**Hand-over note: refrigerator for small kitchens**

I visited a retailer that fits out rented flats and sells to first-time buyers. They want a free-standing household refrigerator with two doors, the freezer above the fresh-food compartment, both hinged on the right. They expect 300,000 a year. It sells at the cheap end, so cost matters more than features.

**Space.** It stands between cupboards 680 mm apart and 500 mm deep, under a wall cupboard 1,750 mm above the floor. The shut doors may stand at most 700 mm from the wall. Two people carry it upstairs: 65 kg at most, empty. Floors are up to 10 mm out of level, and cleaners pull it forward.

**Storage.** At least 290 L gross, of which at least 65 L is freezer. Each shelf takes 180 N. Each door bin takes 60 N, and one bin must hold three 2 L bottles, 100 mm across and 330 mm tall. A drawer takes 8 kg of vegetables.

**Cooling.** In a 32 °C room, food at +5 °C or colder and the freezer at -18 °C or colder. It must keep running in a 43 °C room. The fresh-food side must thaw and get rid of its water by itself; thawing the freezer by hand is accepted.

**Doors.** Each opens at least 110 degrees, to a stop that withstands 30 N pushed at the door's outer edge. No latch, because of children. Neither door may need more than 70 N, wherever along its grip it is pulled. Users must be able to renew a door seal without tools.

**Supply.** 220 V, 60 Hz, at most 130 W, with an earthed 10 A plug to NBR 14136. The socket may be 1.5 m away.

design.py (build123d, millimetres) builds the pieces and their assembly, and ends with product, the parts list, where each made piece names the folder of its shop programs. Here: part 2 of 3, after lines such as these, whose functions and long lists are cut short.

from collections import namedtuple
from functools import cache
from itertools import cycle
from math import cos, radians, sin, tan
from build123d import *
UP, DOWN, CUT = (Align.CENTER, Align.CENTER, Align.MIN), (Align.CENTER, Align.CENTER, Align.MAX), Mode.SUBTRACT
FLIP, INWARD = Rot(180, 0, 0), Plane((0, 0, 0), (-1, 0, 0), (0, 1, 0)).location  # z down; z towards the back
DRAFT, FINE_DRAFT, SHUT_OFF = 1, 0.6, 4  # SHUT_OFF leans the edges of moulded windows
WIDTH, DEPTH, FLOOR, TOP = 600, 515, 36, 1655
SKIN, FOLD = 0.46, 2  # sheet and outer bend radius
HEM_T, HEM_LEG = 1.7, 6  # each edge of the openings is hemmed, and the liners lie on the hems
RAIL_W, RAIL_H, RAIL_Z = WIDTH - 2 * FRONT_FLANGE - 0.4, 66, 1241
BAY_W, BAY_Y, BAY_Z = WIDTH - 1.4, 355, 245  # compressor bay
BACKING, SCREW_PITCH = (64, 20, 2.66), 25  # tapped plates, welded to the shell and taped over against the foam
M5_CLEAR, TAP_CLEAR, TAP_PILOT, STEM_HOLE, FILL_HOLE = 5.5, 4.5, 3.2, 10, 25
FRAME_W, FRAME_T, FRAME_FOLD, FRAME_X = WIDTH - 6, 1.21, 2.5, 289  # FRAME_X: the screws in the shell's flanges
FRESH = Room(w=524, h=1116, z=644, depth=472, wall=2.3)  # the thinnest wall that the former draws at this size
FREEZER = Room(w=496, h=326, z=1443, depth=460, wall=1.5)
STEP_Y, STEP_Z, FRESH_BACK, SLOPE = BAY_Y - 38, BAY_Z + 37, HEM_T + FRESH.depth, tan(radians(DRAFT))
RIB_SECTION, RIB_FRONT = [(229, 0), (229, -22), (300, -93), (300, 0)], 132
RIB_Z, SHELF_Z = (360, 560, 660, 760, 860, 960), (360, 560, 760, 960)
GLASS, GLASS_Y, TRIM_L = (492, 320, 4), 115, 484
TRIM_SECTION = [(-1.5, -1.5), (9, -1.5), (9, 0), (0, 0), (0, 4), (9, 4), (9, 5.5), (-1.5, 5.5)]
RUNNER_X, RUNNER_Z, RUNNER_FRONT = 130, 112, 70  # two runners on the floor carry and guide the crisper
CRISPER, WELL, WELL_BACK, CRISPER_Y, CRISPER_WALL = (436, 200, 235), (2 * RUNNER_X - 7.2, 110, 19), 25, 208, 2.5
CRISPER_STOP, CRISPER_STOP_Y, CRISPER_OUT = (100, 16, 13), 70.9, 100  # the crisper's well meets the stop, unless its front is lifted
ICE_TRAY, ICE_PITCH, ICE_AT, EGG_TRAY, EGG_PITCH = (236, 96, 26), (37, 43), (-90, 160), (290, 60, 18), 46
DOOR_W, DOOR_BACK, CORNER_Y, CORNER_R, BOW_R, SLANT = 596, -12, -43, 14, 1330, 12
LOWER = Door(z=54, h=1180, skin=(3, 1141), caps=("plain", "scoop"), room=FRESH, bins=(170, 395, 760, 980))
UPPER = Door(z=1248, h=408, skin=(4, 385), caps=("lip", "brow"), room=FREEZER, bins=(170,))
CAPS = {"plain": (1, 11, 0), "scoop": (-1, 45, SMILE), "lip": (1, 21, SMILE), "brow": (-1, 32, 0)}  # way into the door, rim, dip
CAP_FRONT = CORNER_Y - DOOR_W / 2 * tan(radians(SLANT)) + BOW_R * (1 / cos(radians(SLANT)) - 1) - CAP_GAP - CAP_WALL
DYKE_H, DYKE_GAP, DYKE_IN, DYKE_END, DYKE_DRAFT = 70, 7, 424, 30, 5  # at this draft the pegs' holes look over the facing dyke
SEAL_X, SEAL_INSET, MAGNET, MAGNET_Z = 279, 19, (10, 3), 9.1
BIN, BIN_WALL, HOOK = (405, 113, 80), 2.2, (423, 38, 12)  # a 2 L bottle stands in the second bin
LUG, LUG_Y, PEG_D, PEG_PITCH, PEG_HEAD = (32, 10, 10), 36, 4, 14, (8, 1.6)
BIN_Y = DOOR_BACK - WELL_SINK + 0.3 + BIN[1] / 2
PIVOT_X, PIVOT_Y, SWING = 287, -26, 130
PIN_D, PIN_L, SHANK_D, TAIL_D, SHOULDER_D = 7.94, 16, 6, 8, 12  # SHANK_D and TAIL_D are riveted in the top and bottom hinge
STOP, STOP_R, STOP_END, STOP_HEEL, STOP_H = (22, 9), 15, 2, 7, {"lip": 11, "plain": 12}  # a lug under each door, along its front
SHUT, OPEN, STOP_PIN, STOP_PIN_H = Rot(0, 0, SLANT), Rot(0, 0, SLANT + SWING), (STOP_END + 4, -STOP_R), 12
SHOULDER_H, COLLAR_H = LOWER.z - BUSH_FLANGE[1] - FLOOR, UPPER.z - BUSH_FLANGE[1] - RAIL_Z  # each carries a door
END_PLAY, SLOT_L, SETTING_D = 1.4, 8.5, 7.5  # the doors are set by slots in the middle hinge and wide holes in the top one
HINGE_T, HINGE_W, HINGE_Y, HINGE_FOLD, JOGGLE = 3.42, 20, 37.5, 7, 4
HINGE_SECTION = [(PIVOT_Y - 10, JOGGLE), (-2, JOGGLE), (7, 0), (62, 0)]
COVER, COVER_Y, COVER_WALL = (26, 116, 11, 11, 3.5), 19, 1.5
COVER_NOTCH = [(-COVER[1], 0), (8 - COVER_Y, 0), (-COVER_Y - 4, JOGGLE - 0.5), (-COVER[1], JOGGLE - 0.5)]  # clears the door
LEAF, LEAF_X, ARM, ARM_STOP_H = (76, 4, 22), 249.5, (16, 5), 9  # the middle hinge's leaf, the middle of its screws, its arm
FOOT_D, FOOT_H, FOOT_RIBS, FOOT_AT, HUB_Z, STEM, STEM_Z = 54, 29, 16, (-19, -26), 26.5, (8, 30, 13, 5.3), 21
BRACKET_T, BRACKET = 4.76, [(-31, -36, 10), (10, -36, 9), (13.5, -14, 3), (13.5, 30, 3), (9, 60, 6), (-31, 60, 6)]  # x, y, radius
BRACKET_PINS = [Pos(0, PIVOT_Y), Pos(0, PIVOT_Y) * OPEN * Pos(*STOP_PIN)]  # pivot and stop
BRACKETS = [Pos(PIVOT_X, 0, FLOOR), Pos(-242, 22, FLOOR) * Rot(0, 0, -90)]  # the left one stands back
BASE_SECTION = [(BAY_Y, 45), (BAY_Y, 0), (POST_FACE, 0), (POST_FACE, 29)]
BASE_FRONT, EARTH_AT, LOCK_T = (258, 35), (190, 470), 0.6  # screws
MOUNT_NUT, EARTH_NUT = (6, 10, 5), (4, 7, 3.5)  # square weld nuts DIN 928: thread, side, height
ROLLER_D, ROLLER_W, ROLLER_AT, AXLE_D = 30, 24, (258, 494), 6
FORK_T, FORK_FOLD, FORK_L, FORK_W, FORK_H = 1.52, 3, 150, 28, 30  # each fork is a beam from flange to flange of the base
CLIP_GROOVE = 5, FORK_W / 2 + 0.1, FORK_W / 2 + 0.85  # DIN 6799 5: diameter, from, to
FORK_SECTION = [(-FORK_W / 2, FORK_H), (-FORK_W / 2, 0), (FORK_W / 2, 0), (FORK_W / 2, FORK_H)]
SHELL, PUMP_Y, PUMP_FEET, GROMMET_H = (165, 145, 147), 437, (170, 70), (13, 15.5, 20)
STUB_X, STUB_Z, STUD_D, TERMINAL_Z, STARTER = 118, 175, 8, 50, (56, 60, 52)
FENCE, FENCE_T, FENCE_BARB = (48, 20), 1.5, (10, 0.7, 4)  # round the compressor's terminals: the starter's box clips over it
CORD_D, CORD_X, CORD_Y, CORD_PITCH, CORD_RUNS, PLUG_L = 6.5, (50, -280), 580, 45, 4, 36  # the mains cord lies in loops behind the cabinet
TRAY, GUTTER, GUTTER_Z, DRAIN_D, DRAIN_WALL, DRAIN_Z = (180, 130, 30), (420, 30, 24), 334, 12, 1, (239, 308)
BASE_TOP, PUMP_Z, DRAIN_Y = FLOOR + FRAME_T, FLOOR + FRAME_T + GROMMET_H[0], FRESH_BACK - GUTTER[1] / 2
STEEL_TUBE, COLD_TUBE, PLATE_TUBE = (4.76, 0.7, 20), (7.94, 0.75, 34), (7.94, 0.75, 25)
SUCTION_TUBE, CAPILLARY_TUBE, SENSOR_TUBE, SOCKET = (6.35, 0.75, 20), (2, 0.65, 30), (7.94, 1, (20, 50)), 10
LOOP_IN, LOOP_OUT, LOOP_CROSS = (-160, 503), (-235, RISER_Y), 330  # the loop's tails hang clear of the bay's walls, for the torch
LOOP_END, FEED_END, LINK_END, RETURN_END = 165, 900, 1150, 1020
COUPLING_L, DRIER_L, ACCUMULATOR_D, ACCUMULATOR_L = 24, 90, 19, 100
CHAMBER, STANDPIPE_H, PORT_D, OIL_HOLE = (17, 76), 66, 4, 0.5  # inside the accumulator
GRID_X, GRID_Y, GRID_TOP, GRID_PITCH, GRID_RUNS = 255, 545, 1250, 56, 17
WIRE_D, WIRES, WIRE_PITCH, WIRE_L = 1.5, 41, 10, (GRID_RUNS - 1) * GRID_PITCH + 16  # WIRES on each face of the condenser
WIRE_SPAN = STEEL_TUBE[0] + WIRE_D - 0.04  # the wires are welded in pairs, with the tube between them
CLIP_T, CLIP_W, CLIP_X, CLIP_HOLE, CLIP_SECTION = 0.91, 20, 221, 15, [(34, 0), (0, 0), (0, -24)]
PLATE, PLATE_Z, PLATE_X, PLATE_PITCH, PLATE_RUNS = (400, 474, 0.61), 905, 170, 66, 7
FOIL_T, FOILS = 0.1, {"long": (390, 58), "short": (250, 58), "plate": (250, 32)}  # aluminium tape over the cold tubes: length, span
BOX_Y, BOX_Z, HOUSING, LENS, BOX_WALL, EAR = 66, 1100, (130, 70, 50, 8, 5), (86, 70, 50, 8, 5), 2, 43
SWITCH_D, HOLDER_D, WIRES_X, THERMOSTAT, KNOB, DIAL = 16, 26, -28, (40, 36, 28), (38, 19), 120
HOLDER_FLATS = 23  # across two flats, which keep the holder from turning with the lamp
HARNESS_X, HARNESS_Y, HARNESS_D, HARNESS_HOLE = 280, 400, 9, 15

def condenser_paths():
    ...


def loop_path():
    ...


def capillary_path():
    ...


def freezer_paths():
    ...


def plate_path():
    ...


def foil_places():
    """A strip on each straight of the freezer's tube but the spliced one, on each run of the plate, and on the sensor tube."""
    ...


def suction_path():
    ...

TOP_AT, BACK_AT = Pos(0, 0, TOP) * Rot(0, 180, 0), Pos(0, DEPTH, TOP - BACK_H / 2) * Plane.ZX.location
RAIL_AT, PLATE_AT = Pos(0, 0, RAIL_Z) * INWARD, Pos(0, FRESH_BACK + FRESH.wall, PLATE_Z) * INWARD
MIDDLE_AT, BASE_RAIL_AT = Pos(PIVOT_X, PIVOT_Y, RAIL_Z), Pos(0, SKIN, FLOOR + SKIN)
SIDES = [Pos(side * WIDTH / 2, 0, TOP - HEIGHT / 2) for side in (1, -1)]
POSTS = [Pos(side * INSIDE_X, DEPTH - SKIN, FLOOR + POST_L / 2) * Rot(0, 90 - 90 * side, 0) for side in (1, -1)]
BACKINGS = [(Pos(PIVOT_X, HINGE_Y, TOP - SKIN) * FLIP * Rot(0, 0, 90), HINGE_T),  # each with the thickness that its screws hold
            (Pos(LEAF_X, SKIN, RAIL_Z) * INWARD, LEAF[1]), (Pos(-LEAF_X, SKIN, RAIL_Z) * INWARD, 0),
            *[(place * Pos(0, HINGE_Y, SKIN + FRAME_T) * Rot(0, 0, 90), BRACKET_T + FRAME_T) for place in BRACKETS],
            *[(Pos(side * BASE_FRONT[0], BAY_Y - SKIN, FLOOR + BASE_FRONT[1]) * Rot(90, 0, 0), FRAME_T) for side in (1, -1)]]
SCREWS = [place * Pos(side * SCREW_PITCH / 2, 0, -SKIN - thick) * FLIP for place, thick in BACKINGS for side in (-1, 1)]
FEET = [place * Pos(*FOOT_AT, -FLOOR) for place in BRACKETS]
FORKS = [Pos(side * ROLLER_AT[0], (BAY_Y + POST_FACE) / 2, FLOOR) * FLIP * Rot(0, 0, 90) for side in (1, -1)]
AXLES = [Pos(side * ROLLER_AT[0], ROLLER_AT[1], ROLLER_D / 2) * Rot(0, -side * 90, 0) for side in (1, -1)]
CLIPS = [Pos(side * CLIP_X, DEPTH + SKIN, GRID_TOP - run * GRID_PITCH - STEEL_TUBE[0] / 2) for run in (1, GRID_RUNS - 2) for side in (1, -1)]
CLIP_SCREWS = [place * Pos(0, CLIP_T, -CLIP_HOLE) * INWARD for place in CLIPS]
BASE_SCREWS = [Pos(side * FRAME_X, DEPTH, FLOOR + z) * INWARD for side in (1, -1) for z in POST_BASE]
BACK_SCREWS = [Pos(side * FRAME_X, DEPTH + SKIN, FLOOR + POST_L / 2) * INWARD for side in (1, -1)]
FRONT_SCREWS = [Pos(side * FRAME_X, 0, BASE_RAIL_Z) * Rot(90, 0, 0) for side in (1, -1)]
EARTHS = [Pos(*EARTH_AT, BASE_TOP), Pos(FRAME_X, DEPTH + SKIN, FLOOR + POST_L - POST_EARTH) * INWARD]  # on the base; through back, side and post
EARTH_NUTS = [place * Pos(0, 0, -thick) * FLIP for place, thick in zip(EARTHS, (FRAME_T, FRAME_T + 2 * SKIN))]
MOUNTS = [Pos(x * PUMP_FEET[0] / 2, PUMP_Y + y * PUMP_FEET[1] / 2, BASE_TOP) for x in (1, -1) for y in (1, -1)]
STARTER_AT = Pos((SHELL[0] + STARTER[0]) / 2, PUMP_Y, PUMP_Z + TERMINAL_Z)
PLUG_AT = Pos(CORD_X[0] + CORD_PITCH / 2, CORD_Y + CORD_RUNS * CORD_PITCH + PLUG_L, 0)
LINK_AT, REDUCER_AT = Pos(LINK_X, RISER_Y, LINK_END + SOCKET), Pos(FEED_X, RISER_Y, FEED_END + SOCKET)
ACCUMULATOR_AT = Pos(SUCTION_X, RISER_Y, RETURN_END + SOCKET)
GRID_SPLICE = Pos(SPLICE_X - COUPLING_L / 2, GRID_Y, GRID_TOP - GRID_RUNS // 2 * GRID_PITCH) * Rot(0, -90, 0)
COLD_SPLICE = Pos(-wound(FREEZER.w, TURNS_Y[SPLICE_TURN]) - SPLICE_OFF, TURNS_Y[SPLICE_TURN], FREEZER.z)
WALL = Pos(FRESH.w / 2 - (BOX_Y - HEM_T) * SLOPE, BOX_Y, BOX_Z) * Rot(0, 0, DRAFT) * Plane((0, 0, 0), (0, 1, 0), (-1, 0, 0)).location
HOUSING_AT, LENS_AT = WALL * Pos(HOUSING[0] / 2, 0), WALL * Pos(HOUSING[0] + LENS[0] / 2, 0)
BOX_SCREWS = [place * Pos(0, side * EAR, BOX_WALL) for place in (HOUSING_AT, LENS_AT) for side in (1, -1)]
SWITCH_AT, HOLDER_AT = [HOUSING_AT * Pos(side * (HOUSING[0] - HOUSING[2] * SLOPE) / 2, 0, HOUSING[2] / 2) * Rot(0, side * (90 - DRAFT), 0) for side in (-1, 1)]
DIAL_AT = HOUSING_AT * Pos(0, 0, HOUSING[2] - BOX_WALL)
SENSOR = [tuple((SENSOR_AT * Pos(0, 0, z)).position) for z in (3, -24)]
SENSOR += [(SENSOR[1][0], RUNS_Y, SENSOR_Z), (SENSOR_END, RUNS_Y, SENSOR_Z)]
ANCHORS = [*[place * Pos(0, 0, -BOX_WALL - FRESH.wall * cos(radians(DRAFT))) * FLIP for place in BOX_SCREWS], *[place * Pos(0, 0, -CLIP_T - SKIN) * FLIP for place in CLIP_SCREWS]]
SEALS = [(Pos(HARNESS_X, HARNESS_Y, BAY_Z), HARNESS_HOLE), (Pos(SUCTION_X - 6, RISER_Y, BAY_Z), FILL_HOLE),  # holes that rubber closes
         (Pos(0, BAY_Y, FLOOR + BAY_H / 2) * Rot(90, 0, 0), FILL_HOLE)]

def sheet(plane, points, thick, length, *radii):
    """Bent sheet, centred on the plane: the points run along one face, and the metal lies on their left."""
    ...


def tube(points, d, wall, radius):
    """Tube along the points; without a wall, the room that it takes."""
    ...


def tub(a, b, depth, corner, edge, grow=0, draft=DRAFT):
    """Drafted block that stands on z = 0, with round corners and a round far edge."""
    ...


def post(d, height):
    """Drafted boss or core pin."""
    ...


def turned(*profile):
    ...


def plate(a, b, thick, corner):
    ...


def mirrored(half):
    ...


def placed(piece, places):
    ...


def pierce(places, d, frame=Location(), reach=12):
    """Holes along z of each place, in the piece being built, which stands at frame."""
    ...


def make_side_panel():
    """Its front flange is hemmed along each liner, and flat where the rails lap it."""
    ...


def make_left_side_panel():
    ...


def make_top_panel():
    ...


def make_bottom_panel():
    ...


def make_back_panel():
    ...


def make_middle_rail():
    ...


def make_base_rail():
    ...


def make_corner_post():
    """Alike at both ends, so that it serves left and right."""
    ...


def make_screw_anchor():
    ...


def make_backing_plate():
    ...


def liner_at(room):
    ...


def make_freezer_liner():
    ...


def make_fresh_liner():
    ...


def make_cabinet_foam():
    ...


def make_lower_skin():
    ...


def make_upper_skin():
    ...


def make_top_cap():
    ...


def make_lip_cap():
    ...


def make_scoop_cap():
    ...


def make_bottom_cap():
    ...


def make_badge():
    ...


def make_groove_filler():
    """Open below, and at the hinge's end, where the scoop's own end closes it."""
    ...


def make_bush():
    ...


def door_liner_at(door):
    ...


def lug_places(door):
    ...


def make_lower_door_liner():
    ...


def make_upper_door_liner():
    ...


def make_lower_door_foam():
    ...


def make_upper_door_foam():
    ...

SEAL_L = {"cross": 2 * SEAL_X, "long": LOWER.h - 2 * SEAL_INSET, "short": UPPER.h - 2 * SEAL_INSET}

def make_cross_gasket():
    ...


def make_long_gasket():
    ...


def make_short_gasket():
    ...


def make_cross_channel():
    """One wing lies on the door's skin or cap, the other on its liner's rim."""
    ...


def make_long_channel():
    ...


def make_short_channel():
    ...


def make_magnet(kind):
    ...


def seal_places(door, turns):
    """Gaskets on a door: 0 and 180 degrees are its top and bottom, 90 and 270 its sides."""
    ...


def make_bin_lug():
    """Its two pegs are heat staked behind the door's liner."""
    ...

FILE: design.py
# Open mouldings are drawn mouth down
def make_bin():
    with BuildPart() as part:
        with Locations((0, BIN_Y - LUG_Y)):  # hooks that drop over the lugs
            add(tub(*HOOK, 2, 0))
            add(Pos(0, 0, HOOK[2]) * FLIP * tub(WIDTH, LUG[0] + 2, HOOK[2] - BIN_WALL, 1, 0), mode=CUT)
        add(tub(*BIN, 12, 6))
        add(tub(*BIN, 12, 6, -BIN_WALL), mode=CUT)
    return part.part


def make_crisper():
    with BuildPart() as part:
        add(plate(CRISPER[0] + 12, CRISPER[1] + 12, CRISPER_WALL, 26))
        with Locations((0, CRISPER[1] / 2 + 6)):  # pull
            add(plate(160, 32, CRISPER_WALL, 8))
            add(Pos(0, 14.5) * tub(140, CRISPER_WALL, 12, 1, 0))
        for grow, mode in ((0, Mode.ADD), (-CRISPER_WALL, CUT)):  # the floor's middle sinks between the runners
            add([tub(*CRISPER, 20, 12, grow), Pos(0, -WELL_BACK, CRISPER[2] - 5) * tub(*WELL[:2], WELL[2] + 5, 10, 4, grow)], mode=mode)
    return part.part


def make_crisper_stop():
    with BuildPart() as part:
        add(tub(*CRISPER_STOP, 3, 0))
        add(tub(*CRISPER_STOP, 3, 0, -CRISPER_WALL), mode=CUT)
    return part.part


def make_ice_tray():
    pocket = (ICE_PITCH[0] - 3, ICE_PITCH[1] - 3, ICE_TRAY[2], 8, 4)
    with BuildPart() as part:
        add(plate(*ICE_TRAY[:2], 1.5, 8))
        with GridLocations(*ICE_PITCH, 6, 2):
            add(tub(*pocket, 0, 7))
            add(tub(*pocket, -1.5, 7), mode=CUT)
    return part.part


def make_egg_tray():
    with BuildPart() as part:
        add(tub(*EGG_TRAY, 10, 3))
        add(tub(*EGG_TRAY, 10, 3, -1.8), mode=CUT)
        with GridLocations(EGG_PITCH, 0, 6, 1):
            Hole(19)
    return part.part


def make_shelf_trim():
    with BuildPart() as part:
        with BuildSketch(Plane.YZ):
            Polygon(*TRIM_SECTION)
        extrude(amount=TRIM_L / 2, both=True)
    return part.part


# Hinges, feet and rollers
def make_top_hinge():
    with BuildPart() as part:
        add(sheet(Plane.YZ, HINGE_SECTION, HINGE_T, HINGE_W, HINGE_FOLD))
        ends = part.edges().filter_by(Axis.Z).group_by(Axis.Y)
        fillet(ends[0] + ends[-1], 8)
        pierce([Pos(0, PIVOT_Y)], SHANK_D + 0.1)
        pierce([Pos(0, HINGE_Y)], PEG_D)
        pierce(SCREWS[:2], SETTING_D, Pos(PIVOT_X, 0, TOP))
    return part.part


def make_hinge_cover():
    with BuildPart() as part:
        add(tub(*COVER))
        add(tub(*COVER, -COVER_WALL), mode=CUT)
        with BuildSketch(Plane.YZ):
            Polygon(*COVER_NOTCH)
        extrude(amount=COVER[0], both=True, mode=CUT)
        add(Pos(0, HINGE_Y - COVER_Y, COVER[2] - 1) * FLIP * post(PEG_D + 0.22, COVER[2] - 1.4))  # tight in the hinge
    return part.part


def leaf_slots():
    with BuildPart() as part:
        with BuildSketch(Plane.XZ.offset(PIVOT_Y)), Locations((LEAF_X - PIVOT_X, 0)), GridLocations(SCREW_PITCH, 0, 2, 1):
            SlotOverall(SLOT_L, M5_CLEAR)
        extrude(amount=2 * LEAF[1], both=True)
    return part.part


def make_middle_hinge():
    """Cast round its pin: the leaf on the cabinet's front, the arm, the stop for the freezer door's lug, and a collar for each door."""
    back, r = -PIVOT_Y, ARM[0] / 2
    face = [tuple((OPEN * Pos(STOP_END, side * (STOP[1] / 2 + 1) - STOP_R)).position)[:2] for side in (1, -1)]
    with BuildPart() as part:
        with BuildSketch(), Locations((WIDTH / 2 - PIVOT_X - LEAF[0] / 2, back)):
            Rectangle(LEAF[0], 2 * LEAF[1])
        extrude(amount=LEAF[2] / 2, both=True, taper=DRAFT)
        split(bisect_by=Plane.XZ.offset(-back))
        fillet(part.edges().filter_by(lambda edge: edge.length < 5 and abs(edge.center().Z) > 10), 5)
        with BuildSketch() as arm:
            Polygon((-2 * r, back - 1), (-r, -r), (r, -r), (r, 3), *face, (12, back - 1))
            fillet(arm.vertices().group_by(Axis.Y)[0], r - 1)
        extrude(amount=ARM[1] / 2, both=True, taper=FINE_DRAFT)
        with BuildSketch():
            Polygon(*face, (12, back - 1), (r, back - 1), (face[0][0] - 3, face[0][1] + 2.5))
        extrude(amount=ARM_STOP_H / 2, both=True, taper=FINE_DRAFT)
        add([post(SHOULDER_D, COLLAR_H), FLIP * post(SHOULDER_D, COLLAR_H - END_PLAY)])
        fillet(part.edges(Select.NEW).filter_by(GeomType.CIRCLE), 0.4)
        Hole(PIN_D / 2)
        add(leaf_slots(), mode=CUT)
    return part.part


def middle_pin_profile():
    half = pin_profile(COLLAR_H)[:3]
    return [*half, *[(r, -z) for r, z in half[::-1]]]


def make_middle_pin():
    return turned(*middle_pin_profile())


def make_bottom_bracket():
    with BuildPart() as part:
        with BuildSketch():
            with BuildLine():
                FilletPolyline(*[corner[:2] for corner in BRACKET], radius=[corner[2] for corner in BRACKET], close=True)
            make_face()
        extrude(amount=BRACKET_T, dir=(0, 0, -1))
        pierce(BRACKET_PINS, TAIL_D + 0.1)
        pierce([Pos(*FOOT_AT)], 8)  # M8
        pierce(SCREWS[6:8], M5_CLEAR, BRACKETS[0])
    return part.part


def pin_profile(shoulder):
    """A pivot pin above z = 0, on a shoulder of that height."""
    tip = shoulder + PIN_L
    return [(0, tip), (PIN_D / 2 - 0.8, tip), (PIN_D / 2, tip - 0.8), (PIN_D / 2, shoulder)] + [(SHOULDER_D / 2, shoulder), (SHOULDER_D / 2, 0)] * bool(shoulder)


def stop_profile():
    return [(0, STOP_PIN_H), (SHOULDER_D / 2 - 0.8, STOP_PIN_H), (SHOULDER_D / 2, STOP_PIN_H - 0.8), (SHOULDER_D / 2, 0)]


def riveted(profile, d, thick):
    """A pin whose tail of diameter d is riveted under a plate."""
    r, end = d / 2, -thick - 0.2 * d
    return turned(*profile, (r, 0), (r, -thick), (1.4 * r, -thick), (1.2 * r, end), (0, end))


def make_hinge_pin():
    return riveted(pin_profile(0), SHANK_D, HINGE_T)


def make_bottom_pin():
    return riveted(pin_profile(SHOULDER_H), TAIL_D, BRACKET_T)


def make_stop_pin():
    return riveted(stop_profile(), TAIL_D, BRACKET_T)


def make_foot():
    r = FOOT_D / 2 - 1
    with BuildPart() as part:
        add(turned((r, 0), (r - 0.4, FOOT_H - 1.5), (r - 1.5, FOOT_H), (r - 3, FOOT_H), (r - 4, HUB_Z), (0, HUB_Z),
                   (0, STEM_Z - 8.5), (10, STEM_Z - 8.5), (10.3, FOOT_H - 5), (r - 3, FOOT_H - 5), (r - 2.6, 0)))
        with PolarLocations(r, FOOT_RIBS):
            add(tub(2, 5, FOOT_H - 3, 0.9, 0))
        with PolarLocations(0, 3, angular_range=180):  # webs from the hub to the floor
            add(Pos(0, 0, FOOT_H - 4) * FLIP * tub(2 * r - 3, 2, FOOT_H - 4.5, 0.5, 0, draft=FINE_DRAFT))
        add(Pos(0, 0, STEM_Z) * FLIP * bolt(*STEM), mode=CUT)
    return part.part


def make_roller():
    r, w, bore = ROLLER_D / 2, ROLLER_W / 2, AXLE_D / 2 + 0.15
    half = [(bore + 0.15, w), (bore + 2.3, w), (bore + 2.5, 1.25), (r - 2.7, 1.25), (r - 2.5, w), (r - 0.15, w)]
    return turned((bore, 0), *half, (r, 0), *[(x, -z) for x, z in half[::-1]])

def make_roller_fork():
    """Alike at both ends, so that it is welded on either way round."""
    with BuildPart() as part:
        add(sheet(Plane.YZ, FORK_SECTION, FORK_T, FORK_L, FORK_FOLD))
        fillet(part.edges().filter_by(Axis.Y).group_by(Axis.Z)[-1], 8)
        pierce([Rot(0, 0, turn) * FORKS[0].inverse() * AXLES[0] for turn in (0, 180)], AXLE_D + 0.15, reach=FORK_W)
    return part.part


def axle_profile(grooved=True):
    r, w, (d, start, end) = AXLE_D / 2, FORK_W / 2, CLIP_GROOVE
    groove = [(r, start), (d / 2, start), (d / 2, end), (r, end)] * grooved
    return [(0, -w - 2), (5, -w - 2), (5, -w), (r, -w), *groove, (r, w + 3), (r - 0.5, w + 3.5), (0, w + 3.5)]


def make_axle():
    return turned(*axle_profile())

# Cooling
def make_base():
    with BuildPart() as part:
        add(sheet(Plane.YZ, BASE_SECTION, FRAME_T, FRAME_W, FRAME_FOLD))
        for places, d in ((SCREWS[10:], M5_CLEAR), (BASE_SCREWS, TAP_PILOT), (MOUNTS, 6.6), (EARTHS[:1], TAP_CLEAR)):
            pierce(places, d, Pos(0, 0, FLOOR))
    return part.part


def make_upper_condenser_tube():
    return tube(condenser_paths()[0], *STEEL_TUBE)


def make_lower_condenser_tube():
    return tube(condenser_paths()[1], *STEEL_TUBE)


def make_condenser_wire():
    with BuildPart() as part:
        Cylinder(WIRE_D / 2, WIRE_L)
    return part.part


def make_condenser_clip():
    with BuildPart() as part:
        add(sheet(Plane.YZ, CLIP_SECTION, CLIP_T, CLIP_W))
        fillet(part.edges().filter_by(Axis.Z).group_by(Axis.Y)[-1] + part.edges().filter_by(Axis.Y).group_by(Axis.Z)[0], 3)
        pierce(CLIP_SCREWS[:1], TAP_CLEAR, CLIPS[0])
    return part.part


def make_warm_loop():
    return tube(loop_path(), *STEEL_TUBE)


def make_capillary():
    return tube(capillary_path(), *CAPILLARY_TUBE)


def make_rear_freezer_tube():
    return tube(freezer_paths()[0], *COLD_TUBE)


def make_front_freezer_tube():
    return tube(freezer_paths()[1], *COLD_TUBE)


def make_plate_tube():
    return tube(plate_path(), *PLATE_TUBE)


def make_evaporator_plate():
    return plate(*PLATE, 10)


def make_suction_line():
    return tube(suction_path(), *SUCTION_TUBE)


def gutter_form(wall):
    length, width, depth = GUTTER
    with BuildPart() as part:
        add(tub(length, width, depth + 2, 5, 0, -wall, 0.5))
        with BuildSketch(Plane.XZ):  # the floor falls to the middle
            Polygon(*mirrored([(length / 2 + 1, 0), (length / 2 + 1, depth / 2 - wall), (DRAIN_D, depth - wall)]))
        extrude(amount=width, both=True, mode=Mode.INTERSECT)
    return part.part


def make_gutter():
    with BuildPart() as part:
        add(gutter_form(0))
        add(gutter_form(2), mode=CUT)
        with Locations((0, 0, GUTTER[2])):
            add(post(DRAIN_D - 2 * DRAIN_WALL - 0.1, 12))
        add(Pos(0, 0, GUTTER[2] - 3) * post(DRAIN_D - 4.8, 20), mode=CUT)
    return part.part


def make_drain_tube():
    with BuildPart() as part:
        Cylinder(DRAIN_D / 2, DRAIN_Z[1] - DRAIN_Z[0], align=UP)
        Hole(DRAIN_D / 2 - DRAIN_WALL)
    return part.part


def make_drip_tray():
    with BuildPart() as part:
        add(tub(*TRAY, 20, 6, draft=3))
        add(tub(*TRAY, 20, 6, -2, 3), mode=CUT)
        with Locations(Pos(0, 0, TRAY[2]) * FLIP):  # blind socket on the compressor's stud
            add(post(STUD_D + 4, 13))
            add(post(STUD_D + 0.11, 11), mode=CUT)
    return part.part


# Controls
def box_shell(size):
    """Shell with two ears for the screws in the liner."""
    with BuildPart() as part:
        add(plate(16, 2 * EAR + 14, BOX_WALL, 7))
        add(tub(*size))
        add(tub(*size, -BOX_WALL), mode=CUT)
        pierce([Pos(0, side * EAR) for side in (1, -1)], TAP_CLEAR)
    return part.part


def holder_seat():
    """The lamp holder's hole in the housing's rear wall."""
    with BuildPart() as part:
        with BuildSketch(Plane.YZ.shift_origin((0, 0, HOUSING[2] / 2))):
            Circle(HOLDER_D / 2 + 0.1)
            Rectangle(HOLDER_FLATS + 0.2, 2 * HOLDER_D, mode=Mode.INTERSECT)
        extrude(amount=HOUSING[0])
    return part.part


def make_control_housing():
    with BuildPart() as part:
        add(box_shell(HOUSING))
        with Locations(*[Pos(0, side * (THERMOSTAT[1] / 2 + 0.9), HOUSING[2] - 1) * FLIP for side in (1, -1)]):
            add(tub(30, 1.4, 7, 0.5, 0, draft=0.5))  # keep the thermostat from turning
        with Locations((0, 0, HOUSING[2])), PolarLocations(KNOB[0] / 2 + 5, 7, 180 - DIAL, 2 * DIAL, endpoint=True):
            Box(5, 1, 0.8, mode=CUT)
        pierce([DIAL_AT], 10.2, HOUSING_AT, 4)
        pierce([Pos(-HOUSING[0] / 2, 0, HOUSING[2] / 2) * Rot(0, 90, 0)], SWITCH_D + 0.2)
        add(holder_seat(), mode=CUT)
    return part.part


def lens_window():
    """The lens is open to the lamp holder."""
    return Pos(-LENS[0] / 2, 0) * tub(16, LENS[1] - 18, LENS[2] - 6, 4, 0, draft=SHUT_OFF)


def make_lens():
    with BuildPart() as part:
        add(box_shell(LENS))
        add(lens_window(), mode=CUT)
    return part.part


def flatted(d, height, draft=0):
    with BuildPart() as part:
        with BuildSketch():
            Circle(d / 2)
            split(bisect_by=Plane.YZ.offset(d / 2 - 1.5), keep=Keep.BOTTOM)
        extrude(amount=height, taper=draft)
    return part.part


def make_knob():
    d, height = KNOB
    with BuildPart() as part:
        add(turned((d / 2, 0), (d / 2 - 0.5, height - 1.5), (d / 2 - 2, height), (0, height), (0, 7), (5, 7), (5.2, height - 2),
                   (d / 2 - 2.5, height - 2), (d / 2 - 2, 0)))
        add(Pos(0, 0, 7) * flatted(6.12, height - 9, FINE_DRAFT), mode=CUT)
        with Locations((-d / 4 - 1, 0, height)):  # pointer
            Box(d / 4, 1.2, 1, mode=CUT)
    return part.part


# Bought parts
def pan_screw(d, length, head_d, head_h, point=0.6):
    with BuildPart() as part:
        add(turned((0, -length), (d / 2 - min(point, 1.7), -length), (d / 2, point - length), (d / 2, 0), (head_d / 2, 0),
                   (head_d / 2, 0.45 * head_h), (0.3 * head_d, head_h), (0, head_h)))
        with Locations((0, 0, head_h)), PolarLocations(0, 2, angular_range=180):
            Box(0.45 * head_d, 0.9, head_h, mode=CUT)
    return part.part


def nut(d, across, height):
    with BuildPart() as part:
        with BuildSketch():
            RegularPolygon(across / 2, 6, major_radius=False)
        extrude(amount=height)
        if d:
            Hole(d / 2)
    return part.part


def weld_nut(d, side, height):
    with BuildPart() as part:
        Box(side, side, height, align=UP)
        Hole(d / 2)
    return part.part


def bolt(d, length, across, height):
    with BuildPart() as part:
        add(nut(0, across, height))
        Cylinder(d / 2, length, align=DOWN)
    return part.part


def make_e_clip():
    with BuildPart() as part:
        add(turned((2.5, 0), (5.5, 0), (5.5, 0.7), (2.5, 0.7)))
        with Locations((5, 0)):
            Box(10, 4.2, 2, mode=CUT)
    return part.part


def fitting(d, length, upper, lower, bored=True):
    """Upright body below z = 0, with a socket for a tube at each end."""
    with BuildPart() as part:
        Cylinder(d / 2, length, align=DOWN)
        chamfer(part.edges().filter_by(GeomType.CIRCLE), d / 2 - 5 if d > 10 else 0.5)
        if bored:
            Hole(min(upper, lower) / 2 - 0.5)
            Cylinder(upper / 2, SOCKET, align=DOWN, mode=CUT)
            with Locations((0, 0, -length)):
                Cylinder(lower / 2, SOCKET, align=UP, mode=CUT)
    return part.part


def make_accumulator():
    """Its outlet is a capped standpipe: vapour leaves by the ports, liquid stays below them, and oil returns by the small hole."""
    (d, wall, _), floor = SUCTION_TUBE, -(ACCUMULATOR_L + CHAMBER[1]) / 2
    with BuildPart() as part:
        add(fitting(ACCUMULATOR_D, ACCUMULATOR_L, PLATE_TUBE[0], d))
        with Locations((0, 0, floor)):
            Cylinder(CHAMBER[0] / 2, CHAMBER[1], align=UP, mode=CUT)
            Cylinder(d / 2, STANDPIPE_H, align=UP)
            Cylinder(d / 2 - wall, STANDPIPE_H - wall, align=UP, mode=CUT)
        pierce([Pos(0, 0, floor + STANDPIPE_H - PORT_D) * INWARD], PORT_D, reach=d)
        pierce([Pos(0, d / 2, floor + 2) * INWARD], OIL_HOLE, reach=2 * wall)
    return part.part


def foil_form(kind, below=0):
    """Tape along x, over a tube on that axis and out onto the wall under it."""
    (length, span), r = FOILS[kind], COLD_TUBE[0] / 2
    with BuildPart() as part:
        with BuildSketch(Plane.YZ):
            Circle(r + FOIL_T)
            with Locations((0, -r)):
                Rectangle(2 * (r + FOIL_T), 2 * r)
            with Locations((0, FOIL_T - 2 * r)):
                Rectangle(span, 2 * r)
            split(bisect_by=Plane.XZ.offset(r + below), keep=Keep.BOTTOM)
        extrude(amount=length / 2, both=True)
    return part.part


def make_foil(kind):
    d = COLD_TUBE[0]
    with BuildPart() as part:
        add(foil_form(kind))
        with BuildSketch(Plane.YZ), Locations((0, -d / 2)):
            SlotOverall(2 * d, d, rotation=90)
        extrude(amount=WIDTH, both=True, mode=CUT)
    return part.part


def make_sensor_tube():
    with BuildPart() as part:
        add(tube(SENSOR, *SENSOR_TUBE))
        with Locations(Pos(SENSOR[-1]) * Rot(0, 90, 0)):
            Cylinder(SENSOR_TUBE[0] / 2, 2, align=UP)
    return part.part


def grommet(d, bore=0):
    """Rubber in a hole of the shell, which lies on z = 0, with a lip on each side."""
    half = [(bore / 2, 2), (d / 2 + 2, 2), (d / 2 + 2.5, 0), (d / 2, 0)]
    return turned(*[(r, -z) for r, z in half], *[(r, SKIN + z) for r, z in half[::-1]])


def make_tube_seal():
    place, d = SEALS[1]
    with BuildPart() as part:
        add(grommet(d))
        for (x, y, _), size in ((suction_path()[0], SUCTION_TUBE), (capillary_path()[-3], CAPILLARY_TUBE)):
            pierce([Pos(x, y, BAY_Z)], size[0] - 0.2, place)
    return part.part


def fence(play=0):
    """Square collar along z, welded on the compressor's shell, with two barbs; with play, its groove in the starter's box."""
    (side, height), (width, barb, foot) = FENCE, FENCE_BARB
    half = side / 2 + play
    with BuildPart() as part:
        with BuildSketch(Plane.XY.offset(-10)):
            RectangleRounded(2 * half, 2 * half, 5 + play)
            offset(amount=-FENCE_T - 2 * play, mode=CUT)
        extrude(amount=10 + height + play)
        with BuildSketch(Plane.XZ):
            Polygon((half, foot - play), (half + barb, foot - play), (half, 2 * foot + play))
            mirror(about=Plane.YZ)
        extrude(amount=width / 2 + play, both=True)
    return part.part


def make_compressor():
    (a, b, top), mouth = SHELL, STUB_Z - PUMP_Z
    with BuildPart() as part:
        with BuildSketch(Plane.XY.offset(-5)):
            SlotOverall(a, b)
        extrude(amount=top + 5)
        fillet(part.edges().filter_by(Plane.XY), 35)
        with BuildSketch(Plane.XY.offset(mouth - 42)):  # welded seam
            SlotOverall(a + 6, b + 6)
        extrude(amount=4)
        with GridLocations(0, PUMP_FEET[1], 1, 2):
            add(plate(PUMP_FEET[0] + 28, 28, GROMMET_H[1] - GROMMET_H[0], 12))
        pierce(MOUNTS, 16, Pos(0, PUMP_Y, PUMP_Z), 16)
        for side, d in ((1, STEEL_TUBE[0]), (-1, SUCTION_TUBE[0])):
            add(tube([(side * a / 3, 0, mouth - 26), (side * STUB_X, 0, mouth - 26), (side * STUB_X, 0, mouth)], d + 2.1, 1, 12))
        with Locations((0, 0, top)):
            Cylinder(STUD_D / 2, 10, align=UP)
        with Locations(Pos(-a / 2 + 10, 20, TERMINAL_Z) * Rot(0, -90, 0)):  # charging tube, pinched shut
            Cylinder(3.2, 45, align=UP)
            Box(2, 9, 56, align=UP)
        with Locations(Pos(a / 2, 0, TERMINAL_Z) * Rot(0, 90, 0)):
            add(fence())
            with PolarLocations(8, 3):
                Cylinder(1.15, 20)
    return part.part


def make_starter():
    with BuildPart() as part:
        Box(*STARTER)
        fillet(part.edges().filter_by(Axis.X), 6)
        with Locations(Pos(-STARTER[0] / 2, 0) * Rot(0, 90, 0)):
            add(fence(0.1), mode=CUT)
            with PolarLocations(8, 3):
                Cylinder(1.14, 22, mode=CUT)
        pierce([Pos(8, STARTER[1] / 2) * INWARD], 12, reach=9)  # M12 x 1.5
    return part.part


def make_gland():
    with BuildPart() as part:
        add([nut(0, 15, 3.5), turned((0, -8), (6, -8), (6, 5.5), (8.4, 5.5), (8.4, 17), (6, 22), (0, 22))])
        Hole(CORD_D / 2)
    return part.part


def make_plug():
    """NBR 14136, 10 A: pins of 4 mm at 19 mm, the earth pin 3 mm off their line."""
    with BuildPart() as part:
        with BuildSketch(Plane.XZ):
            Polygon(*mirrored([(10, 0), (17.75, 8.5), (10, 17)]))
        extrude(amount=PLUG_L)
        with BuildSketch(Plane.XZ):
            with Locations((-9.5, 8.5), (9.5, 8.5), (0, 11.5)):
                Circle(2)
        extrude(amount=-19)
    return part.part


def snap_in(d, bore, top, length):
    """Round body with a flange on z = 0 and a barb behind the housing's wall."""
    r, wall = d / 2, BOX_WALL + 0.1
    return turned((0, -length), (r, -length), (r, -wall - 3), (r + 0.5, -wall), (r, -wall), (r, 0), (r + 2, 0), (r + 2, 2),
                  (r - 1, 2), (r - 1, top), (bore / 2, top), (bore / 2, top - 20), (0, top - 20))


def make_lamp_holder():
    with BuildPart() as part:
        add(snap_in(HOLDER_D, 14, 22, 12))
        with GridLocations(0, HOLDER_FLATS + HOLDER_D, 1, 2):
            Box(HOLDER_D, HOLDER_D, HOLDER_D, align=DOWN, mode=CUT)
    return part.part


def make_thermostat():
    with BuildPart() as part:
        Box(*THERMOSTAT, align=DOWN)
        Cylinder(5, 8, align=UP)  # M10 x 0.75
        with Locations((0, 0, 8)):
            Hole(3.05, 18)
        with Locations((-THERMOSTAT[0] / 2, 0, -THERMOSTAT[2] + 6)), GridLocations(0, 10, 1, 3):
            Box(12, 6.3, 0.8)
    return part.part


def make_thermostat_shaft():
    with BuildPart() as part:
        Cylinder(3, 20)
        add(Pos(0, 0, 10) * flatted(6, 10))
    return part.part


def ledge(front, z):
    """A liner's floor or rib, which rises by the draft; the front feet take that slope out."""
    return Pos(0, HEM_T + front, z) * Rot(DRAFT, 0, 0) * Pos(0, -front)


if __name__ == "__main__":
    doors = [(door, Pos(0, 0, door.z)) for door in (LOWER, UPPER)]
    ends = [at * Pos(0, 0, z) for door, at in doors for z in (0, door.h)]
    bins = [at * Pos(0, BIN_Y, z) for door, at in doors for z in door.bins]
    cross, long, short = seal_places(LOWER, (0, 180)) + seal_places(UPPER, (0, 180)), seal_places(LOWER, (90, 270)), seal_places(UPPER, (90, 270))
    foils, stroke = foil_places(), 8  # stroke: of the door switch
    pressed = BOX_Y - DOOR_BACK - DYKE_H
    assembly = Compound(children=[
        SIDES[0] * make_side_panel(),  # Side panel-1
        SIDES[1] * make_left_side_panel(),  # Left side panel-1
        TOP_AT * make_top_panel(),  # Top panel-1
        Pos(0, 0, FLOOR) * make_bottom_panel(),  # Bottom panel-1
        BACK_AT * make_back_panel(),  # Back panel-1
        RAIL_AT * make_middle_rail(),  # Middle rail-1
        BASE_RAIL_AT * make_base_rail(),  # Base rail-1
        *placed(make_corner_post(), POSTS),  # Corner post
        *placed(make_backing_plate(), [place for place, _ in BACKINGS]),  # Backing plate
        *placed(pan_screw(5, 12, 9.5, 3.7), SCREWS),  # Screw
        liner_at(FRESH) * make_fresh_liner(),  # Fresh-food liner-1
        liner_at(FREEZER) * make_freezer_liner(),  # Freezer liner-1
        make_cabinet_foam(),  # Cabinet foam-1
        *placed(make_screw_anchor(), ANCHORS),  # Screw anchor
        SEALS[0][0] * grommet(HARNESS_HOLE, HARNESS_D),  # Harness grommet-1
        SEALS[1][0] * make_tube_seal(),  # Tube seal-1
        SEALS[2][0] * grommet(FILL_HOLE),  # Fill plug-1
        ends[0] * make_lower_skin(),  # Lower door skin-1
        ends[2] * make_upper_skin(),  # Upper door skin-1
        ends[0] * make_bottom_cap(),  # Bottom cap-1
        ends[1] * make_scoop_cap(),  # Scoop cap-1
        ends[2] * make_lip_cap(),  # Lip cap-1
        ends[3] * make_top_cap(),  # Top cap-1
        ends[3] * Pos(0, CAP_FRONT + 0.8, -CAPS["brow"][1]) * make_badge(),  # Badge strip-1
        ends[1] * make_groove_filler(),  # Groove filler-1
        *placed(make_bush(), [end * Pos(PIVOT_X, PIVOT_Y) * Rot(180 * (i % 2), 0, 0) for i, end in enumerate(ends)]),  # Bush
        ends[0] * door_liner_at(LOWER) * make_lower_door_liner(),  # Lower door liner-1

        ends[2] * door_liner_at(UPPER) * make_upper_door_liner(),  # Upper door liner-1
        ends[0] * make_lower_door_foam(),  # Lower door foam-1
        ends[2] * make_upper_door_foam(),  # Upper door foam-1
        *placed(make_cross_channel(), cross),  # Cross channel
        *placed(make_long_channel(), long),  # Long channel
        *placed(make_short_channel(), short),  # Short channel
        *placed(make_cross_gasket(), cross),  # Cross gasket
        *placed(make_long_gasket(), long),  # Long gasket
        *placed(make_short_gasket(), short),  # Short gasket
        *placed(make_magnet("cross"), cross),  # Cross magnet
        *placed(make_magnet("long"), long),  # Long magnet
        *placed(make_magnet("short"), short),  # Short magnet
        *placed(make_bin_lug(), [at * place for door, at in doors for place in lug_places(door)]),  # Bin lug
        *placed(make_bin(), [place * FLIP for place in bins]),  # Door bin
        bins[3] * Pos(0, 0, BIN_WALL - BIN[2]) * make_egg_tray(),  # Egg tray-1
        Pos(PIVOT_X, 0, TOP) * make_top_hinge(),  # Top hinge-1

        Pos(PIVOT_X, COVER_Y, TOP) * make_hinge_cover(),  # Hinge cover-1
        MIDDLE_AT * make_middle_hinge(),  # Middle hinge-1
        MIDDLE_AT * make_middle_pin(),  # Middle pin-1
        *placed(make_bottom_bracket(), BRACKETS),  # Foot bracket
        Pos(PIVOT_X, PIVOT_Y, TOP + JOGGLE) * FLIP * make_hinge_pin(),  # Hinge pin-1
        BRACKETS[0] * BRACKET_PINS[0] * make_bottom_pin(),  # Bottom pin-1
        BRACKETS[0] * BRACKET_PINS[1] * make_stop_pin(),  # Stop pin-1
        *placed(make_foot(), FEET),  # Foot
        *placed(bolt(*STEM), [place * Pos(0, 0, STEM_Z) * FLIP for place in FEET]),  # Foot stem
        Pos(0, 0, FLOOR) * make_base(),  # Compressor base-1
        *placed(make_roller_fork(), FORKS),  # Roller fork
        *placed(make_roller(), AXLES),  # Roller
        *placed(make_axle(), AXLES),  # Axle
        *placed(make_e_clip(), [place * Pos(0, 0, FORK_W / 2 + 0.12) for place in AXLES]),  # E-clip
        Pos(0, PUMP_Y, PUMP_Z) * make_compressor(),  # Compressor-1
        STARTER_AT * make_starter(),  # Starter-1
        STARTER_AT * Pos(8, STARTER[1] / 2) * INWARD * make_gland(),  # Cord gland-1
        *placed(turned((4.6, 0), (13, 0), (13, GROMMET_H[0]), (8, GROMMET_H[0]), (8, GROMMET_H[1]), (10.5, GROMMET_H[1]), (8, GROMMET_H[2]), (4.6, GROMMET_H[2])), MOUNTS),  # Grommet
        *placed(turned((3.3, 0), (4.5, 0), (4.5, GROMMET_H[2]), (10, GROMMET_H[2]), (10, GROMMET_H[2] + 1), (3.3, GROMMET_H[2] + 1)), MOUNTS),  # Sleeve
        *placed(bolt(6, 30, 10, 4), [place * Pos(0, 0, GROMMET_H[2] + 1) for place in MOUNTS]),  # Bolt
        *placed(weld_nut(*MOUNT_NUT), [place * Pos(0, 0, -FRAME_T) * FLIP for place in MOUNTS]),  # Nut
        *placed(pan_screw(4, 10, 8, 3.1), [place * Pos(0, 0, LOCK_T) for place in EARTHS]),  # Earth screw
        *placed(turned((2.15, 0), (4, 0), (4, LOCK_T), (2.15, LOCK_T)), EARTHS),  # Toothed washer
        *placed(weld_nut(*EARTH_NUT), EARTH_NUTS),  # Earth nut
        PLUG_AT * make_plug(),  # Plug-1
        make_upper_condenser_tube(),  # Upper condenser tube-1
        make_lower_condenser_tube(),  # Lower condenser tube-1
        *placed(make_condenser_wire(), [Pos(0, GRID_Y, GRID_TOP + 8 - WIRE_L / 2) * place for place in GridLocations(WIRE_PITCH, WIRE_SPAN, WIRES, 2)]),  # Condenser wire
        *placed(make_condenser_clip(), CLIPS),  # Condenser clip
        *placed(pan_screw(4.2, 16, 8, 3.5, 3.4), CLIP_SCREWS + BASE_SCREWS + BOX_SCREWS + FRONT_SCREWS + BACK_SCREWS),  # Tapping screw
        *placed(fitting(8, COUPLING_L, STEEL_TUBE[0] + 0.1, STEEL_TUBE[0] + 0.1), [GRID_SPLICE, Pos(*LOOP_IN, LOOP_END + SOCKET)]),  # Brazing sleeve
        make_warm_loop(),  # Anti-sweat loop-1
        Pos(*LOOP_OUT, LOOP_END + SOCKET) * fitting(19, DRIER_L, STEEL_TUBE[0] + 0.1, CAPILLARY_TUBE[0] + 0.1),  # Drier-1
        make_capillary(),  # Capillary-1
        REDUCER_AT * fitting(12, COUPLING_L, COLD_TUBE[0], CAPILLARY_TUBE[0]),  # Reducer-1
        make_rear_freezer_tube(),  # Rear freezer evaporator-1
        make_front_freezer_tube(),  # Front freezer evaporator-1
        *placed(fitting(12, COUPLING_L, COLD_TUBE[0], PLATE_TUBE[0]), [COLD_SPLICE, LINK_AT]),  # Coupling
        make_plate_tube(),  # Fresh-food evaporator-1
        PLATE_AT * make_evaporator_plate(),  # Evaporator plate-1
        *placed(make_foil("long"), foils["long"]),  # Long foil
        *placed(make_foil("short"), foils["short"]),  # Short foil
        *placed(make_foil("plate"), foils["plate"]),  # Plate foil
        make_sensor_tube(),  # Sensor tube-1
        ACCUMULATOR_AT * make_accumulator(),  # Accumulator-1
        make_suction_line(),  # Suction line-1
        Pos(0, DRAIN_Y, GUTTER_Z) * FLIP * make_gutter(),  # Gutter-1
        Pos(0, DRAIN_Y, DRAIN_Z[0]) * make_drain_tube(),  # Drain tube-1
        Pos(0, PUMP_Y, PUMP_Z + SHELL[2] + TRAY[2]) * FLIP * make_drip_tray(),  # Drip tray-1
        HOUSING_AT * make_control_housing(),  # Control housing-1
        LENS_AT * make_lens(),  # Lens-1
        DIAL_AT * make_thermostat(),  # Thermostat-1
        DIAL_AT * make_thermostat_shaft(),  # Thermostat shaft-1
        DIAL_AT * Pos(0, 0, BOX_WALL) * nut(10, 16, 5),  # Thermostat nut-1
        DIAL_AT * Pos(0, 0, BOX_WALL + 1) * make_knob(),  # Knob-1
        SWITCH_AT * snap_in(SWITCH_D, 8.2, 3, 26),  # Door switch-1
        SWITCH_AT * Pos(0, 0, pressed) * turned((0, 0), (3, 0), (4, -1), (4, -20), (0, -20)),  # Switch plunger-1
        HOLDER_AT * make_lamp_holder(),  # Lamp holder-1
        HOLDER_AT * turned((0, 2), (7, 2), (7, 24), (11.5, 32), (11.5, 50), (9, 56), (4, 59), (0, 59)),  # Lamp-1
        *placed(plate(*GLASS, 4), [ledge(RIB_FRONT, z) * Pos(0, GLASS_Y + GLASS[1] / 2) for z in SHELF_Z]),  # Glass shelf
        *placed(make_shelf_trim(), [ledge(RIB_FRONT, z) * Pos(0, GLASS_Y) for z in SHELF_Z]),  # Shelf trim
        ledge(RUNNER_FRONT, RUNNER_Z) * Pos(0, CRISPER_Y, CRISPER[2]) * FLIP * make_crisper(),  # Crisper-1
        ledge(0, FRESH.z - FRESH.h / 2) * Pos(0, CRISPER_STOP_Y) * make_crisper_stop(),  # Crisper stop-1
        ledge(0, FREEZER.z - FREEZER.h / 2) * Pos(*ICE_AT, ICE_TRAY[2]) * FLIP * make_ice_tray(),  # Ice tray-1
    ])

    def n(name, *numbers):
        return [f"{name}-{i}" for i in numbers or (1,)]

    def upto(name, last, first=1):
        return n(name, *range(first, last + 1))

    def made(name, material, finish, **more):
        return {name: {"folder": name.lower().replace(" ", "_").replace("-", "_"), "material": material, "finish": finish, **more}}

    def bought(name, what, material=None, finish=None, **more):
        return {name: {"bought": what, **({"material": material, "finish": finish} if material else {}), **more}}

    def thread(male, d, pitch, start, end):
        return [{"male": male, "d": d, "pitch": pitch, "from": start, "to": end}]

    def join(how, one, others):
        return [[one, other, how] for other in others]

    def pairs(how, ones, others):
        return [[one, other, how] for one, other in zip(ones, others)]

    def put(copies, way=None, travel=60, **more):
        return {"put": copies, **({"from": list(way), "travel": travel} if way else {}), **more}

    def group(name, *steps):
        return {"group": name, "steps": list(steps)}

    def at(place, *point):
        return tuple((place * Pos(*point, *[0] * (3 - len(point)))).position)

    def along(place, *way):
        return tuple((place * Pos(*way)).position - place.position)

    ABOVE, BELOW, FRONT, BEHIND, RIGHT, LEFT = (0, 0, 1), (0, 0, -1), (0, -1, 0), (0, 1, 0), (1, 0, 0), (-1, 0, 0)
    OUT = (0, -1, -SLOPE)
    STEEL, ZINC, WHITE, PAINT, FOAM = "steel DC01", "galvanised steel DX51D", "#f1f2f4 plastic", "#f1f2f4 paint", "#e8dca8 plastic"
    pieces = {}
    for names, material, finish in (
            (("Side panel", "Left side panel", "Top panel", "Middle rail", "Corner post", "Lower door skin", "Upper door skin"), STEEL, PAINT),
            (("Bottom panel", "Base rail"), ZINC, PAINT), (("Back panel", "Compressor base", "Roller fork"), ZINC, "zinc steel"),
            (("Backing plate",), "mild steel S235", PAINT), (("Top hinge", "Foot bracket"), "mild steel S235", "zinc steel"), (("Middle hinge",), "zinc", "brass"),
            (("Hinge pin", "Middle pin", "Bottom pin", "Stop pin", "Axle"), "cold-heading steel C10C", "zinc steel"),
            (("Fresh-food liner", "Freezer liner", "Lower door liner", "Upper door liner", "Gutter", "Bin lug", "Egg tray", "Crisper stop"), "HIPS", WHITE),
            (("Cabinet foam", "Lower door foam", "Upper door foam"), "foam", FOAM),  # rigid polyurethane, 35 kg/m3
            (("Bottom cap", "Scoop cap", "Lip cap", "Top cap", "Hinge cover", "Knob", "Screw anchor", "Groove filler"), "ABS", WHITE), (("Badge strip",), "ABS", "#5fa5aa plastic"),
            (("Cross gasket", "Long gasket", "Short gasket"), "TPE", "#b9b9bd plastic"), (("Bush",), "acetal (POM)", WHITE),
            (("Door bin", "Crisper"), "PS", "clear"), (("Lens",), "PC", "clear"), (("Control housing",), "ABS V0", WHITE),
            (("Cross channel", "Long channel", "Short channel", "Shelf trim", "Drain tube"), "PVC", WHITE), (("Ice tray",), "PP", WHITE), (("Foot",), "PP", "#77797a plastic"),
            (("Roller", "Drip tray"), "PP", "black plastic"), (("Anti-sweat loop",), STEEL, "zinc steel"),
            (("Upper condenser tube", "Lower condenser tube", "Condenser wire", "Condenser clip"), STEEL, "black paint"), (("Capillary", "Suction line"), "copper", "copper"),
            (("Rear freezer evaporator", "Front freezer evaporator", "Fresh-food evaporator", "Evaporator plate"), "aluminium 3003-H14", "aluminium")):
        for name in names:
            pieces |= made(name, material, finish)
    for name in ("Hinge pin", "Bottom pin", "Stop pin", "Bin lug"):
        pieces[name]["set"] = True
    pieces["Capillary"]["flexible"] = True  # soft copper of 2 mm: its coiled end is led into the drier by hand
    for name, size in (("Screw", "ISO7045 M5x12"), ("Tapping screw", "TAPPING 4.2x16"), ("Foot stem", "ISO4017 M8x30"), ("Bolt", "ISO4017 M6x30"),
                       ("Earth screw", "ISO7045 M4x10"), ("E-clip", "DIN6799 5"), ("Thermostat nut", "ISO4035 M10x0.75"), ("Cord gland", "GLAND M12")):
        pieces |= bought(name, size)
    for name, (d, _, height), pitch in (("Nut", MOUNT_NUT, 1), ("Earth nut", EARTH_NUT, 0.7)):
        pieces |= bought(name, f"square weld nut DIN 928 M{d}", "cold-heading steel C10C", "steel", threads=thread(False, d, pitch, (0, 0, 0), (0, 0, height)))
    for kind in SEAL_L:
        pieces |= bought(f"{kind.title()} magnet", f"flexible magnet strip 10 x 3, mitred, {SEAL_L[kind] + MAGNET[0]} long", "PVC", "black plastic", grams=round(SEAL_L[kind] / 9))
    for kind, width in zip(FOILS, (70, 70, 45)):
        pieces |= bought(f"{kind.title()} foil", f"self-adhesive aluminium foil tape {width} x {FOIL_T}, {FOILS[kind][0]} long", "aluminium 3003-H14", "aluminium")
    THERMOSTAT_IS, SWITCH_IS = "capillary thermostat 250 V 6 A, on at +3.5 C, off at -26 C (-20 to -30 C by the dial)", "door light push switch 250 V 1 A, normally closed"
    for part in (
            bought("Compressor", "hermetic compressor R600a 220 V 60 Hz 110 W", STEEL, "black paint", grams=7500),
            bought("Starter", "clip-on compressor terminal box 220 V with PTC starter, overload protector and earth terminal", "PBT-GF30 V0", "black plastic", grams=120,
                   threads=thread(False, 12, 1.5, (8, STARTER[1] / 2, 0), (8, STARTER[1] / 2 - 9, 0))),
            bought("Grommet", "compressor mounting grommet 16", "rubber NR", "black rubber"),
            bought("Harness grommet", f"cable grommet {HARNESS_HOLE} x {HARNESS_D}", "rubber EPDM", "black rubber"),
            bought("Fill plug", f"blind grommet {FILL_HOLE}", "rubber EPDM", "black rubber"),
            bought("Tube seal", "butyl sealing tape, wound round the tubes and kneaded into the hole", "rubber", "black rubber"),
            bought("Sensor tube", "PVC tube 5/16 in x 1, one end welded shut", "PVC", WHITE),
            bought("Toothed washer", "serrated lock washer DIN 6798 A 4.3", "spring steel", "zinc steel"),
            bought("Sleeve", "flanged grommet sleeve M6 x 21", STEEL, "zinc steel"),
            bought("Plug", "mains plug NBR 14136 10 A 250 V, moulded on 1.8 m of 3 x 0.75 mm2 cord", "PVC", WHITE, grams=35),
            bought("Brazing sleeve", "brazing sleeve 3/16 in", "copper", "copper"), bought("Drier", "filter drier 10 g, 3/16 in to 2 mm", "copper", "copper", grams=35),
            bought("Reducer", "crimp ring tube reducer 5/16 in to 2 mm", "aluminium 6061-T6", "aluminium"),
            bought("Coupling", "crimp ring tube coupling 5/16 in", "aluminium 6061-T6", "aluminium"),
            bought("Accumulator", "suction accumulator for downward flow, with standpipe and oil hole, crimp ends 5/16 in to 1/4 in", "aluminium 3003-H14", "aluminium", grams=25),
            bought("Thermostat", THERMOSTAT_IS, STEEL, "zinc steel", grams=70, threads=thread(True, 10, 0.75, (0, 0, 0), (0, 0, 8))),
            bought("Thermostat shaft", THERMOSTAT_IS, "brass C360", "brass"),
            bought("Door switch", SWITCH_IS, "PA6 V0", WHITE), bought("Switch plunger", SWITCH_IS, "PA6 V0", WHITE),
            bought("Lamp holder", "snap-in lamp holder E14 250 V 2 A, with two flats", "PBT-GF30 V0", WHITE, threads=thread(False, 14, 2.82, (0, 0, 22), (0, 0, 2))),
            bought("Lamp", "LED lamp E14 220 V 2 W", "glass", "clear", grams=12, threads=thread(True, 14, 2.82, (0, 0, 24), (0, 0, 2))),
            bought("Glass shelf", "toughened glass {} x {} x {}".format(*GLASS), "glass", "clear")):
        pieces |= part

    def door_of(name, caps, seals, sides, bushes, lugs, bins):
        """A door's copies, joins and steps. Foam bonds skin, caps, channel and liner; the gasket is welded to a frame and snaps into the channel."""
        skin_, liner, foam = [f"{name} door {what}-1" for what in ("skin", "liner", "foam")]
        channels, gaskets, magnets = [n(f"Cross {what}", *seals) + n(f"{sides} {what}", 1, 2) for what in ("channel", "gasket", "magnet")]
        joins = [*join("overmould", foam, [skin_, *caps]), *join("glue", foam, [liner, *channels]), *pairs("press", bushes, caps), *[[lug, liner, "stake"] for lug in lugs],
                 *[[a, b, "weld"] for a in gaskets[:2] for b in gaskets[2:]], *pairs("snap", gaskets, channels), *pairs("rests", [b for b in bins for _ in "ab"], lugs)]
        ways = ABOVE, BELOW, RIGHT, LEFT
        sealing = [step for gasket, magnet, way in zip(gaskets, magnets, ways) for step in (
            group(gasket + " filled", put([gasket]), put([magnet], RIGHT if "Cross" in gasket else ABOVE, 1200)), put([f"@{gasket} filled"], way))]
        steps = [put([skin_]), put(caps[:1], BELOW), put(caps[1:], ABOVE),
                 group(f"{name} liner", put([liner]), *[put(lugs[i::2], path=[[-side * 15, 15 * tan(radians(DYKE_DRAFT)), 0], [0, 120, 0]]) for i, side in ((0, 1), (1, -1))],
                       *[put([channel], way) for channel, way in zip(channels, ways)]),
                 put([f"@{name} liner"], BEHIND, 120), put([foam], in_place="poured"), group(f"{name} seal", *sealing), put([f"@{name} seal"], BEHIND, 120),
                 put(bushes[:1], BELOW), put(bushes[1:], ABOVE), put(bins, path=[[0, 0, 15], [0, 150, 0]])]
        return [skin_, liner, foam, *caps, *channels, *gaskets, *magnets, *bushes, *lugs, *bins], joins, steps

    lower = door_of("Lower", n("Bottom cap") + n("Scoop cap"), (1, 2), "Long", n("Bush", 1, 2), upto("Bin lug", 8), upto("Door bin", 4))
    upper = door_of("Upper", n("Lip cap") + n("Top cap"), (3, 4), "Short", n("Bush", 3, 4), n("Bin lug", 9, 10), n("Door bin", 5))
    pivot, inward = {"at": [PIVOT_X, PIVOT_Y, RAIL_Z], "axis": ABOVE}, along(WALL, 0, 0, 1)
    wires, shelves, trims = upto("Condenser wire", 2 * WIRES), upto("Glass shelf", 4), upto("Shelf trim", 4)
    sides, anchors = ["Side panel-1", "Left side panel-1"], upto("Screw anchor", 8)
    long_foils, short_foils, plate_foils = [upto(f"{kind.title()} foil", len(places)) for kind, places in foils.items()]

    # The refrigerant's way: brazed on the warm side, crimped inside the foam
    warm = ["Suction line-1", "Compressor-1", "Upper condenser tube-1", "Brazing sleeve-1", "Lower condenser tube-1", "Brazing sleeve-2",
            "Anti-sweat loop-1", "Drier-1", "Capillary-1"]
